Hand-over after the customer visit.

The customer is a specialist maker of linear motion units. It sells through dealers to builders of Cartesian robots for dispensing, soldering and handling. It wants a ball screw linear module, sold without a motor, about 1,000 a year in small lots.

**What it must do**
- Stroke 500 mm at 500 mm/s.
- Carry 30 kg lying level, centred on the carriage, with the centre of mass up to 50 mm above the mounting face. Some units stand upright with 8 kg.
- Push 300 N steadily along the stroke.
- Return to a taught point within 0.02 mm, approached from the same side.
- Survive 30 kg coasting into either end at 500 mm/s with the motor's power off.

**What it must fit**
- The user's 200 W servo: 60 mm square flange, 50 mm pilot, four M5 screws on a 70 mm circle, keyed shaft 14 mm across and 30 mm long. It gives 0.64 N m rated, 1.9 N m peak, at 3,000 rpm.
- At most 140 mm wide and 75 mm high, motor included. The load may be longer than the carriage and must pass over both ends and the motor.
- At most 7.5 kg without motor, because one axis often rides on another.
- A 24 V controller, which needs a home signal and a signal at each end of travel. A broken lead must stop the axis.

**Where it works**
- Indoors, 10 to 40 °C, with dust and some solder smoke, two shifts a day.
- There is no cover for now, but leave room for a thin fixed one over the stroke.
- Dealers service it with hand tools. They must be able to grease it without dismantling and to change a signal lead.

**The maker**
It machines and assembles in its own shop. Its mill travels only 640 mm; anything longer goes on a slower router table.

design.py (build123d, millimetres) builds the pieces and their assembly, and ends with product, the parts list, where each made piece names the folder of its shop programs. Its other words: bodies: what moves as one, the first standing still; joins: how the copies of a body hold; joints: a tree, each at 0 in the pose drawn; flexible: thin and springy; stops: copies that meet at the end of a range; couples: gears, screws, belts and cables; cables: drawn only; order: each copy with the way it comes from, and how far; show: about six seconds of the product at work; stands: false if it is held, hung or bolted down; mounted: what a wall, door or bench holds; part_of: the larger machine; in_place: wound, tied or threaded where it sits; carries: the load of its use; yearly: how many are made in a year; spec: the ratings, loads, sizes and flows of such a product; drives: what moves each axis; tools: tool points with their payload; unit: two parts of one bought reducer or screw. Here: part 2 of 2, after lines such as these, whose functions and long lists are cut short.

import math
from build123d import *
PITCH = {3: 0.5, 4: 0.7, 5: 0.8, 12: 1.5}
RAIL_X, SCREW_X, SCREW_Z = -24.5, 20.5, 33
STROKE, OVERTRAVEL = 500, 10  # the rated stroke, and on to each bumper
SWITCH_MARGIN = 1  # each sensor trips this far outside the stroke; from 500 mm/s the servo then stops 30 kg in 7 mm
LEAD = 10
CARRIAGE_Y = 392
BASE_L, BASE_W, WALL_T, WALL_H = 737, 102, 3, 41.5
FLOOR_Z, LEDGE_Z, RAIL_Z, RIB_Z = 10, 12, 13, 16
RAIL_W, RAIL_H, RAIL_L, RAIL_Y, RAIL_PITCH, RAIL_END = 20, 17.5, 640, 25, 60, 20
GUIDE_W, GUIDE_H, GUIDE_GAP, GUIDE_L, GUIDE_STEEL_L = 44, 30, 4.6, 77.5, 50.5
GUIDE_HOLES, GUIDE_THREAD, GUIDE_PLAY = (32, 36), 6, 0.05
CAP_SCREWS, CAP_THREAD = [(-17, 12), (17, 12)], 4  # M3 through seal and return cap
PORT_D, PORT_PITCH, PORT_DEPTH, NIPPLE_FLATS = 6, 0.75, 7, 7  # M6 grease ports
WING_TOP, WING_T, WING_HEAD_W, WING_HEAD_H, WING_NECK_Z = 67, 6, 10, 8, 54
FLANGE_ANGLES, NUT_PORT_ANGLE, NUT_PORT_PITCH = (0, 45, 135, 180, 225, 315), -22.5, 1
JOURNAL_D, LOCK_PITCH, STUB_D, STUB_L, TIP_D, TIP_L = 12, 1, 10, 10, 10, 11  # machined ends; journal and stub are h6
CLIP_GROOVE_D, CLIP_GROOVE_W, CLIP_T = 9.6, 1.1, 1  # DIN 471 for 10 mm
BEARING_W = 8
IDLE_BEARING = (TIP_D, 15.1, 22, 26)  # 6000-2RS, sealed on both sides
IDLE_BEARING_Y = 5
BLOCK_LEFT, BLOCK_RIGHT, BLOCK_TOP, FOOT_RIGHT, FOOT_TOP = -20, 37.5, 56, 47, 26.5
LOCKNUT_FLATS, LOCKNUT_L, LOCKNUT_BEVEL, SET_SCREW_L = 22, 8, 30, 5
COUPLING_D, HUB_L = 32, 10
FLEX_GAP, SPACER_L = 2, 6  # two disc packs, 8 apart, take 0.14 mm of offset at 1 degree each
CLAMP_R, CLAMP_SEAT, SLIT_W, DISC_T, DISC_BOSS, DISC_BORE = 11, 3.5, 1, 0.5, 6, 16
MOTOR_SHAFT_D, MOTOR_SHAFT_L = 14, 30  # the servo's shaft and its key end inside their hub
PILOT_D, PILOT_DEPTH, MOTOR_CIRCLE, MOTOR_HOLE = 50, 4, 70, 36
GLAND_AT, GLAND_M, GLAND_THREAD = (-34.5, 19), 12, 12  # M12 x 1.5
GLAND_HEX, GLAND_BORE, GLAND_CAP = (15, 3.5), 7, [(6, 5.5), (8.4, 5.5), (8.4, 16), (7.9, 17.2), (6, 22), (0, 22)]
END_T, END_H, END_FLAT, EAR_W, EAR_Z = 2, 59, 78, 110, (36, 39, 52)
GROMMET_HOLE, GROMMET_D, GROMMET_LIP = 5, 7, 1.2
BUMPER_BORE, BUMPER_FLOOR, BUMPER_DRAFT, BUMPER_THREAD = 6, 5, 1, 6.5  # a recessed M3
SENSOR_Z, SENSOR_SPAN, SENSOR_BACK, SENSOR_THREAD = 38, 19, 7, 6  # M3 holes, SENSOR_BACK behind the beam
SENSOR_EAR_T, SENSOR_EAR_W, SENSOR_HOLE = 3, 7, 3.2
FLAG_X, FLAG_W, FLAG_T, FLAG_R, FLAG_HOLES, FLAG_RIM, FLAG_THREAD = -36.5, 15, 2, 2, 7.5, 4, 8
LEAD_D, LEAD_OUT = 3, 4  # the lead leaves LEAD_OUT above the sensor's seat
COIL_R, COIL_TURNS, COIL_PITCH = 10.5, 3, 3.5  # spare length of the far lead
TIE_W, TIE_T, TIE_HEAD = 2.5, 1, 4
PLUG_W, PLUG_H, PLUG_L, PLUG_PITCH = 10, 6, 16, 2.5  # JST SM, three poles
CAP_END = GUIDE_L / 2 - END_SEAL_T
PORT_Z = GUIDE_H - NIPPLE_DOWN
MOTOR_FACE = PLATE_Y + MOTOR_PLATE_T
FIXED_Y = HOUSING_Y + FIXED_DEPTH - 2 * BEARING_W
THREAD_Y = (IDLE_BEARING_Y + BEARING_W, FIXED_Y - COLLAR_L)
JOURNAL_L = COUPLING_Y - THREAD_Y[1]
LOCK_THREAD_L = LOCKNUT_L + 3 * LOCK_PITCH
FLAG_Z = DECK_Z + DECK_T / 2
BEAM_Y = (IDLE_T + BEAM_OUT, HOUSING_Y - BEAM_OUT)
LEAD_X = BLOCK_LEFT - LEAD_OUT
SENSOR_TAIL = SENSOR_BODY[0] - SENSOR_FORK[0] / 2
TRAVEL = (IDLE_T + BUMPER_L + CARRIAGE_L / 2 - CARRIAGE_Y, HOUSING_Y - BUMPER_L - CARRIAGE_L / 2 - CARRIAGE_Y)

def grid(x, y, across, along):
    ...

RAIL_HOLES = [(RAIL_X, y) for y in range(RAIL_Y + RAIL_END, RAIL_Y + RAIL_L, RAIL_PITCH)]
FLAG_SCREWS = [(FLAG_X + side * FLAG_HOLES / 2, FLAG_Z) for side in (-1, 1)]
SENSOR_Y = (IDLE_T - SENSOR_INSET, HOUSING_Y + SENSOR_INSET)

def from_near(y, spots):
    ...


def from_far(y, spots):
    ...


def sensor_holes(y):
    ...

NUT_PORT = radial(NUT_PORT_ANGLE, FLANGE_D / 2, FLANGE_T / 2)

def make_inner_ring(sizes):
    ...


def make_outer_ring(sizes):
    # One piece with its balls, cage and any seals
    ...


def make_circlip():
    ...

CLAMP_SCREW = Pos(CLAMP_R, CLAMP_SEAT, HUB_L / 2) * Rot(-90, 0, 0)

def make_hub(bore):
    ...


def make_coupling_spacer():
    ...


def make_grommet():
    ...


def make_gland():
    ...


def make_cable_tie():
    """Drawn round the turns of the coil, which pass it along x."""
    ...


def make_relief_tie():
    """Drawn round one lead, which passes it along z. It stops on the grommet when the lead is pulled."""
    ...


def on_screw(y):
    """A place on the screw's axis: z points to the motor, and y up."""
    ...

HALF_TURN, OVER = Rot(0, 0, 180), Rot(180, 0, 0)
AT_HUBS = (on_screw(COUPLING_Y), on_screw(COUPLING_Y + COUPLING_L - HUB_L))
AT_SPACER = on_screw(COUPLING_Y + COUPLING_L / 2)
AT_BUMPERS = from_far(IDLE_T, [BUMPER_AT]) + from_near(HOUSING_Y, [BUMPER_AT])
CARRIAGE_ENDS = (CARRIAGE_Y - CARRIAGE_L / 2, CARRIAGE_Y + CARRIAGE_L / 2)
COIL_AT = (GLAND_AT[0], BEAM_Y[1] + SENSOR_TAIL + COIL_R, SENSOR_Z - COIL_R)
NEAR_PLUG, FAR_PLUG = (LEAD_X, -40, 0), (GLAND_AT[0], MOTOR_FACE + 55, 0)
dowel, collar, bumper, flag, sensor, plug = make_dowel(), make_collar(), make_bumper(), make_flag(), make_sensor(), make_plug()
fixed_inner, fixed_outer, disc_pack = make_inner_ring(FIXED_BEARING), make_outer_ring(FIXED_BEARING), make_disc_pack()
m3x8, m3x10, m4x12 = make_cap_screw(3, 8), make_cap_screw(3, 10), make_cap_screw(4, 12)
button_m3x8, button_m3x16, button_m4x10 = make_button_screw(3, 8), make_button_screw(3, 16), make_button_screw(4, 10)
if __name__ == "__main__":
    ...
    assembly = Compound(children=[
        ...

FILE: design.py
        *[AT_SPACER * Pos(0, 0, side * (SPACER_L + FLEX_GAP) / 2) * Rot(0, 0, turn) * disc_pack for side, turn in ((-1, 0), (1, 90))],  # Disc pack
        AT_SPACER * make_coupling_spacer(),  # Coupling spacer-1
        AT_HUBS[1] * HALF_TURN * make_hub(MOTOR_SHAFT_D),  # Motor hub-1
        *[at * CLAMP_SCREW * m3x10 for at in (AT_HUBS[0], AT_HUBS[1] * HALF_TURN)],  # Clamp screw
        on_screw(IDLE_BEARING_Y) * make_inner_ring(IDLE_BEARING),  # Idle bearing inner ring-1
        on_screw(IDLE_BEARING_Y) * make_outer_ring(IDLE_BEARING),  # Idle bearing outer ring-1
        on_screw(IDLE_BEARING_Y - CLIP_T) * make_circlip(),  # Circlip-1
        *[at * bumper for at in AT_BUMPERS],  # Bumper
        *[at * Pos(0, 0, BUMPER_FLOOR) * m3x10 for at in AT_BUMPERS],  # Bumper screw
        *[Pos(FLAG_X, y, FLAG_Z) * turn * flag for y, turn in zip(CARRIAGE_ENDS, (Rot(0, 0, 0), HALF_TURN))],  # Flag
        *[at * button_m3x8 for at in from_near(CARRIAGE_ENDS[0] - FLAG_T, FLAG_SCREWS) + from_far(CARRIAGE_ENDS[1] + FLAG_T, FLAG_SCREWS)],  # Flag screw
        *[at * sensor for at in (Pos(BLOCK_LEFT, BEAM_Y[0], SENSOR_Z) * OVER, Pos(BLOCK_LEFT, BEAM_Y[1], SENSOR_Z))],  # Sensor
        *[at * Pos(0, 0, SENSOR_EAR_T) * m3x8 for at in sensor_holes(SENSOR_Y[0]) + sensor_holes(SENSOR_Y[1])],  # Sensor screw
        from_near(0, [(LEAD_X, SENSOR_Z)])[0] * make_grommet(),  # Grommet-1
        from_near(GROMMET_LIP + TIE_W, [(LEAD_X, SENSOR_Z)])[0] * make_relief_tie(),  # Relief tie-1
        from_far(MOTOR_FACE, [GLAND_AT])[0] * make_gland(),  # Gland-1
        Pos(COIL_AT) * Pos(0, (2 * COIL_TURNS + 1) * COIL_PITCH / 4, COIL_R) * make_cable_tie(),  # Cable tie-1
        *[at * plug for at in (Pos(NEAR_PLUG) * HALF_TURN, Pos(FAR_PLUG))],  # Plug
    ])


def copies(name, last, first=1):
    return [f"{name}-{k}" for k in range(first, last + 1)]


def put(names, way, travel):
    return {"put": names, "from": way, "travel": travel}


def thread(d, pitch, start, end, male=False):
    return {"male": male, "d": d, "pitch": pitch, "from": list(start), "to": list(end)}


def lead(points):
    return {"d": LEAD_D, "finish": "black rubber", "through": [["frame", list(at), list(way)] for at, way in points]}


def coil():
    """The spare length of the far lead, from its right side downward, by quarter turns."""
    x, y, z = COIL_AT
    for k in range(4 * COIL_TURNS + 1):
        right, down = round(math.cos(k * math.pi / 2)), round(math.sin(k * math.pi / 2))
        yield (x + COIL_R * right, y + k * COIL_PITCH / 4, z - COIL_R * down), (-down, 0, -right)


UP, NEAR, FAR, LEFT = [0, 0, 1], [0, -1, 0], [0, 1, 0], [-1, 0, 0]
GUIDE_SET, SCREW_SET = "linear guide block HGH20CA, light preload", "rolled ball screw SFU1610 C7 with flanged nut, ends machined"
COUPLING = "double disc coupling 32 x 30, keyed bores 10 and 14, 4 N m, for 0.14 mm of offset"
FIXED_PAIR, FLOATING = "angular contact ball bearing 7001 12x28x8, for a back-to-back pair", "ball bearing 6000-2RS 10x26x8, sealed and greased for life"
GUIDE_PARTS = ["Guide block-1", *copies("Return cap", 2), *copies("End seal", 2), *copies("Seal screw", 4), "Block nipple-1", "Port plug-1"]
NUT_PARTS = ["Ball nut-1", *copies("Wiper", 2), *copies("Ball return", 3), "Nut nipple-1"]
COUPLING_PARTS = ["Screw hub-1", *copies("Disc pack", 2), "Coupling spacer-1", "Motor hub-1"]
JOURNAL_END = THREAD_Y[1] - THREAD_Y[0] + JOURNAL_L
HOME, STROKE_END = TRAVEL[0] + OVERTRAVEL - SWITCH_MARGIN, TRAVEL[1] - OVERTRAVEL
PORT_THREAD = [thread(PORT_D, PORT_PITCH, (0, 0, 0), (0, 0, -PORT_DEPTH), male=True)]
HUB_THREAD = [thread(3, PITCH[3], (CLAMP_R, -SLIT_W / 2, HUB_L / 2), (CLAMP_R, -CLAMP_R, HUB_L / 2))]

product = {
    "name": "Ball screw linear module",
    "yearly": 1000,
    "pieces": {
        "Base": {"folder": "base", "material": "aluminium 6063-T6", "finish": "aluminium"},
        "Carriage": {"folder": "carriage", "material": "aluminium 6063-T6", "finish": "aluminium"},
        "Idle block": {"folder": "idle_block", "material": "aluminium 6061-T6", "finish": "aluminium"},
        "Drive housing": {"folder": "drive_housing", "material": "aluminium 6061-T6", "finish": "aluminium"},
        "Motor plate": {"folder": "motor_plate", "material": "aluminium 6061-T6", "finish": "aluminium"},
        "End plate": {"folder": "end_plate", "material": "aluminium 5052-H32", "finish": "dark grey anodised aluminium"},
        "Retainer": {"folder": "retainer", "material": "steel C45", "finish": "blackened steel"},
        "Collar": {"folder": "collar", "material": "steel C45", "finish": "blackened steel"},
        "Locknut": {"folder": "locknut", "material": "steel C45", "finish": "blackened steel"},
        "Bumper": {"folder": "bumper", "material": "TPU", "finish": "#c9cf2c plastic"},
        "Flag": {"folder": "flag", "material": "stainless steel 304", "finish": "stainless steel"},
        "Rail": {"bought": "profile rail HGR20 x 640", "material": "steel", "finish": "steel", "grams": 1410},
        "Guide block": {"bought": GUIDE_SET, "material": "steel", "finish": "steel", "grams": 260,
                        "threads": [thread(5, PITCH[5], (x, y, GUIDE_H), (x, y, GUIDE_H - GUIDE_THREAD)) for x, y in grid(0, 0, *GUIDE_HOLES)]
                        + [thread(3, PITCH[3], (x, end * GUIDE_STEEL_L / 2, z), (x, end * (GUIDE_STEEL_L / 2 - CAP_THREAD), z)) for x, z in CAP_SCREWS for end in (-1, 1)]},
        "Return cap": {"bought": GUIDE_SET, "material": "acetal (POM)", "finish": "#1f5a42 plastic", "grams": 12,
                       "threads": [thread(PORT_D, PORT_PITCH, (0, CAP_END, PORT_Z), (0, CAP_END - PORT_DEPTH, PORT_Z))]},
        "End seal": {"bought": GUIDE_SET, "material": "rubber NBR", "finish": "#a81420 plastic", "grams": 4},
        "Seal screw": {"bought": GUIDE_SET, "material": "steel", "finish": "blackened steel", "grams": 1, "threads": [thread(3, PITCH[3], (0, 0, 0), (0, 0, -16), male=True)]},
        "Block nipple": {"bought": GUIDE_SET, "material": "steel", "finish": "zinc steel", "grams": 3, "threads": PORT_THREAD},
        "Port plug": {"bought": GUIDE_SET, "material": "steel", "finish": "blackened steel", "grams": 1, "threads": PORT_THREAD},
        "Ball screw": {"bought": SCREW_SET, "material": "hardened steel", "finish": "chrome", "grams": 1000,
                       "threads": [thread(JOURNAL_D, LOCK_PITCH, (0, 0, JOURNAL_END), (0, 0, JOURNAL_END - LOCK_THREAD_L), male=True)]},
        "Ball nut": {"bought": SCREW_SET, "material": "hardened steel", "finish": "steel", "grams": 240,
                     "threads": [thread(PORT_D, NUT_PORT_PITCH, NUT_PORT.position, (NUT_PORT * Pos(0, 0, -PORT_DEPTH - 2)).position)]},
        "Wiper": {"bought": SCREW_SET, "material": "acetal (POM)", "finish": "black plastic", "grams": 1},
        "Ball return": {"bought": SCREW_SET, "material": "acetal (POM)", "finish": "orange plastic", "grams": 0.3},
        "Nut nipple": {"bought": SCREW_SET, "material": "steel", "finish": "zinc steel", "grams": 5,
                       "threads": [thread(PORT_D, NUT_PORT_PITCH, (NIPPLE_FLATS / 2, 0, 0), (NIPPLE_FLATS / 2 + PORT_DEPTH, 0, 0), male=True)]},
        "Fixed bearing inner ring": {"bought": FIXED_PAIR, "material": "bearing steel", "finish": "steel", "grams": 7},
        "Fixed bearing outer ring": {"bought": FIXED_PAIR, "material": "bearing steel", "finish": "steel", "grams": 15},
        "Idle bearing inner ring": {"bought": FLOATING, "material": "bearing steel", "finish": "steel", "grams": 6},
        "Idle bearing outer ring": {"bought": FLOATING, "material": "bearing steel", "finish": "steel", "grams": 13},
        "Circlip": {"bought": "circlip DIN 471 10x1", "material": "spring steel", "finish": "blackened steel", "grams": 0.4, "flexible": True},
        "Lip seal": {"bought": "lip seal G 17x23x3", "material": "rubber NBR", "finish": "black rubber", "grams": 1},
        "Set screw": {"bought": "set screw M4x5 with brass tip", "material": "steel", "finish": "blackened steel", "grams": 0.4,
                      "threads": [thread(4, PITCH[4], (0, 0, 0), (0, 0, 1.5 - SET_SCREW_L), male=True)]},
        "Key": {"bought": "parallel key DIN 6885 A 3x3x8", "material": "steel", "finish": "steel", "grams": 0.5},
        "Screw hub": {"bought": COUPLING, "material": "aluminium", "finish": "aluminium", "grams": 18, "threads": HUB_THREAD},
        "Disc pack": {"bought": COUPLING, "material": "stainless steel", "finish": "stainless steel", "grams": 2.7},
        "Coupling spacer": {"bought": COUPLING, "material": "aluminium", "finish": "aluminium", "grams": 10},
        "Motor hub": {"bought": COUPLING, "material": "aluminium", "finish": "aluminium", "grams": 16, "threads": HUB_THREAD},
        "Sensor": {"bought": "slot photo sensor EE-SX671-WR, 24 V 35 mA, NPN 100 mA, with 1 m lead", "material": "PBT", "finish": "black plastic", "grams": 18},
        "Grommet": {"bought": "grommet 3 x 5 x 2", "material": "rubber NBR", "finish": "black rubber", "grams": 0.2},
        "Gland": {"bought": "cable gland M12x1.5 with long thread, for 2 to 5", "material": "PA6", "finish": "black plastic", "grams": 5,
                  "threads": [thread(GLAND_M, PITCH[GLAND_M], (0, 0, 0), (0, 0, -GLAND_THREAD), male=True)]},
        "Cable tie": {"bought": "cable tie 2.5 x 60", "material": "PA6", "finish": "white plastic", "grams": 0.1, "flexible": True},
        "Relief tie": {"bought": "cable tie 2.5 x 60", "material": "PA6", "finish": "white plastic", "grams": 0.1, "flexible": True},
        "Plug": {"bought": "keyed plug JST SM, 3 poles, 3 A", "material": "PA6", "finish": "black plastic", "grams": 1},
        "Dowel": {"bought": "ISO2338 4x10"},
        "Block screw": {"bought": "cap screw ISO 4762 M5x50, class 12.9, not plated", "material": "steel", "finish": "blackened steel", "grams": 9.6,
                        "threads": [thread(5, PITCH[5], (0, 0, -28), (0, 0, -50), male=True)]},
        "Foot screw": {"bought": "ISO4762 M5x25"},
        "Idle foot screw": {"bought": "ISO4762 M5x20"},
        "Rail screw": {"bought": "ISO4762 M5x20", "finish": "blackened steel"},
        "Flange screw": {"bought": "ISO4762 M5x20", "finish": "stainless steel"},
        "Deck screw": {"bought": "ISO4762 M5x10", "finish": "stainless steel"},
        "Motor plate screw": {"bought": "ISO4762 M4x12"},
        "Bumper screw": {"bought": "ISO4762 M3x10"},
        "End plate screw": {"bought": "ISO7380 M4x10", "finish": "stainless steel"},
        "Retainer screw": {"bought": "ISO4762 M3x8", "finish": "blackened steel"},
        "Sensor screw": {"bought": "ISO4762 M3x8", "finish": "blackened steel"},
        "Clamp screw": {"bought": "ISO4762 M3x10", "finish": "blackened steel"},
        "Flag screw": {"bought": "ISO7380 M3x8", "finish": "stainless steel"},
    },
    "bodies": {
        "frame": ["Base-1"],
        "screw": ["Ball screw-1", *copies("Fixed bearing inner ring", 2), "Idle bearing inner ring-1", *copies("Collar", 2), "Locknut-1", "Set screw-1", "Circlip-1", "Key-1",
                  *COUPLING_PARTS, *copies("Clamp screw", 2)],
        "carriage": ["Carriage-1", *GUIDE_PARTS, *NUT_PARTS, *copies("Deck screw", 4), *copies("Flange screw", 6), *copies("Flag", 2), *copies("Flag screw", 4)],
    },
    "joins": [
        *([dowel, "Base-1", "press"] for dowel in copies("Dowel", 2)),
        *([dowel, "Drive housing-1", "press"] for dowel in copies("Dowel", 4, 3)),
        *([wiper, "Ball nut-1", "press"] for wiper in copies("Wiper", 2)),
        ["Lip seal-1", "Retainer-1", "press"],
        ["Lip seal-2", "Drive housing-1", "press"],
        ["Idle bearing inner ring-1", "Ball screw-1", "press"],
        ["Circlip-1", "Ball screw-1", "snap"],
        ["Screw hub-1", "Ball screw-1", "clamp"],
    ],
    "joints": [
        {"name": "travel", "type": "slide", "on": "frame", "moves": "carriage", "at": [RAIL_X, CARRIAGE_Y, RAIL_Z + RAIL_H], "axis": FAR, "range": list(TRAVEL)},
        {"name": "screw", "type": "hinge", "on": "frame", "moves": "screw", "at": [SCREW_X, FIXED_Y + BEARING_W, SCREW_Z], "axis": NEAR,
         "range": [mm * 360 / LEAD for mm in TRAVEL]},
    ],
    "couples": [{"follows": "travel", "drive": "screw", "ratio": LEAD / 360, "between": ["Ball nut-1", "Ball screw-1"], "unit": True}],
    "stops": [{"joint": "travel", "at": at, "between": ["Carriage-1", bumper]} for at, bumper in zip(TRAVEL, copies("Bumper", 2))],
    "drives": [],  # it is sold as a bare axis, without a motor
    "tools": [{"on": "Carriage-1", "at": [0, CARRIAGE_Y, WING_TOP], "payload_kg": 30}],
    "carries": [{"on": ["Carriage-1"], "newtons": 300}],
    # One rail: 24 V DC, 70 mA, from the machine's controller through the two plugs (24 V, 0 V, signal).
    # Sensor-1, home and negative limit: near lead, through the grommet to Plug-1.
    # Sensor-2, positive limit: far lead, through the gland to Plug-2.
    # Each sensor's mode wire is crimped with its 24 V wire, so it conducts while its beam is clear, and a broken lead stops the axis.
    # The machine fuses the rail. Motor, encoder, brake, stop button and the guard round the stroke are the machine's too.
    "cables": [
        lead([((LEAD_X, BEAM_Y[0] - SENSOR_TAIL, SENSOR_Z), NEAR), ((LEAD_X, -END_T - 2 * GROMMET_LIP, SENSOR_Z), NEAR),
              ((LEAD_X, NEAR_PLUG[1] / 2, SENSOR_Z / 2), (0, 0, -1)), ((*NEAR_PLUG[:2], PLUG_H / 2), NEAR)]),
        lead([((LEAD_X, BEAM_Y[1] + SENSOR_TAIL, SENSOR_Z), FAR), *coil(), ((GLAND_AT[0] + COIL_R / 2, BASE_L - 2 * COIL_R, GLAND_AT[1] - 1), FAR),
              ((GLAND_AT[0], MOTOR_FACE - GLAND_THREAD, GLAND_AT[1]), FAR), ((GLAND_AT[0], MOTOR_FACE + GLAND_CAP[-1][1] + LEAD_D, GLAND_AT[1]), FAR), ((*FAR_PLUG[:2], PLUG_H / 2), FAR)]),
    ],
    "order": [
        {"put": ["Base-1"]},
        put(copies("Dowel", 2), UP, 50),
        put(["Rail-1"], UP, 50),
        put(copies("Rail screw", len(RAIL_HOLES)), UP, 50),
        put(GUIDE_PARTS, NEAR, 450),
        {"group": "retainer", "steps": [{"put": ["Retainer-1"]}, put(["Lip seal-1"], NEAR, 15)]},
        {"group": "drive end", "steps": [
            {"put": ["Drive housing-1"]},
            put(copies("Dowel", 4, 3), FAR, 15),
            put(["Lip seal-2"], FAR, 60),
            put(["Fixed bearing outer ring-2", "Fixed bearing inner ring-2"], NEAR, 30),
            put(["Fixed bearing outer ring-1", "Fixed bearing inner ring-1"], NEAR, 30),
            put(["@retainer"], NEAR, 15),
            put(copies("Retainer screw", 4), NEAR, 20),
            put(["Bumper-2"], NEAR, 20),
            put(["Bumper screw-2"], NEAR, 30),
            put(["Sensor-2"], LEFT, 20),
            put(copies("Sensor screw", 4, 3), LEFT, 25),
        ]},
        put(["@drive end"], UP, 60),
        put([*copies("Block screw", 3, 2), "Foot screw-1"], UP, 70),
        {"group": "slider", "steps": [
            {"put": ["Carriage-1"]},
            put(["Flag-1"], NEAR, 20),
            put(copies("Flag screw", 2), NEAR, 40),
            put(["Flag-2"], FAR, 20),
            put(copies("Flag screw", 4, 3), FAR, 40),
        ]},
        put(["@slider"], UP, 60),
        put(copies("Deck screw", 4), UP, 30),
        {"group": "spindle", "steps": [
            {"put": ["Ball screw-1", *NUT_PARTS]},
            put(["Idle bearing outer ring-1", "Idle bearing inner ring-1"], NEAR, 20),
            put(["Circlip-1"], NEAR, 10),
            put(["Collar-1"], FAR, 60),
        ]},
        put(["@spindle"], NEAR, BASE_L),  # from the open end, through the carriage into the fixed bearings
        put(["Collar-2"], FAR, 65),
        put(["Locknut-1"], FAR, 60),
        put(["Set screw-1"], UP, 30),
        put(["Key-1"], UP, 30),
        {"group": "coupling", "steps": [{"put": COUPLING_PARTS}, put(["Clamp screw-1"], UP, 25), put(["Clamp screw-2"], [0, 0, -1], 25)]},  # it comes with its screws in
        put(["@coupling"], FAR, 50),
        {"group": "idle end", "steps": [
            {"put": ["Idle block-1"]},
            put(["Bumper-1"], FAR, 20),
            put(["Bumper screw-1"], FAR, 30),
            put(["Sensor-1"], LEFT, 20),
            put(copies("Sensor screw", 2), LEFT, 25),
        ]},
        put(["@idle end"], NEAR, 45),
        put(["Block screw-1", "Idle foot screw-1"], UP, 70),  # with the block held against its shoulder
        put(copies("Flange screw", 6), NEAR, 30),  # started, and tightened through the idle block with the carriage at its bumper: this aligns the nut
        put(["Motor plate-1"], FAR, 20),
        put(copies("Motor plate screw", 4), FAR, 25),
        put(["Gland-1"], FAR, 20),
        {"group": "end plate", "steps": [{"put": ["End plate-1"]}, put(["Grommet-1"], NEAR, 10)]},
        put(["@end plate"], NEAR, 20),
        put(copies("End plate screw", 3), NEAR, 20),
        {"put": ["Cable tie-1"], "in_place": "tied"},
        {"put": ["Relief tie-1"], "in_place": "tied"},
        put(copies("Plug", 2), UP, 20),  # the leads' crimped contacts pass grommet and gland, and click into these; a pin frees them again
    ],
    "show": [
        {"move": {"screw": HOME * 360 / LEAD}, "seconds": 1.8},
        {"move": {"screw": STROKE_END * 360 / LEAD}, "seconds": 2.8},
        {"move": {"screw": 0}, "seconds": 1.4},
    ],
    "part_of": "Cartesian robot",
    "stands": False,
    "mounted": ["Base-1"],
    "spec": {
        "grams": 6800,
        "volts": 24,
        "work": [{"drive": "screw", "by": "motor", "out": "travel", "travel": STROKE, "newtons": 300, "rated": 640}],  # the user's 200 W servo
        "loads": [{"joint": "screw", "newton_metres": 1.9}, {"joint": "travel", "newtons": 1080}],  # its peak
        "mates": [["Motor plate-1", f"PCD {MOTOR_CIRCLE}"]],
    },
}
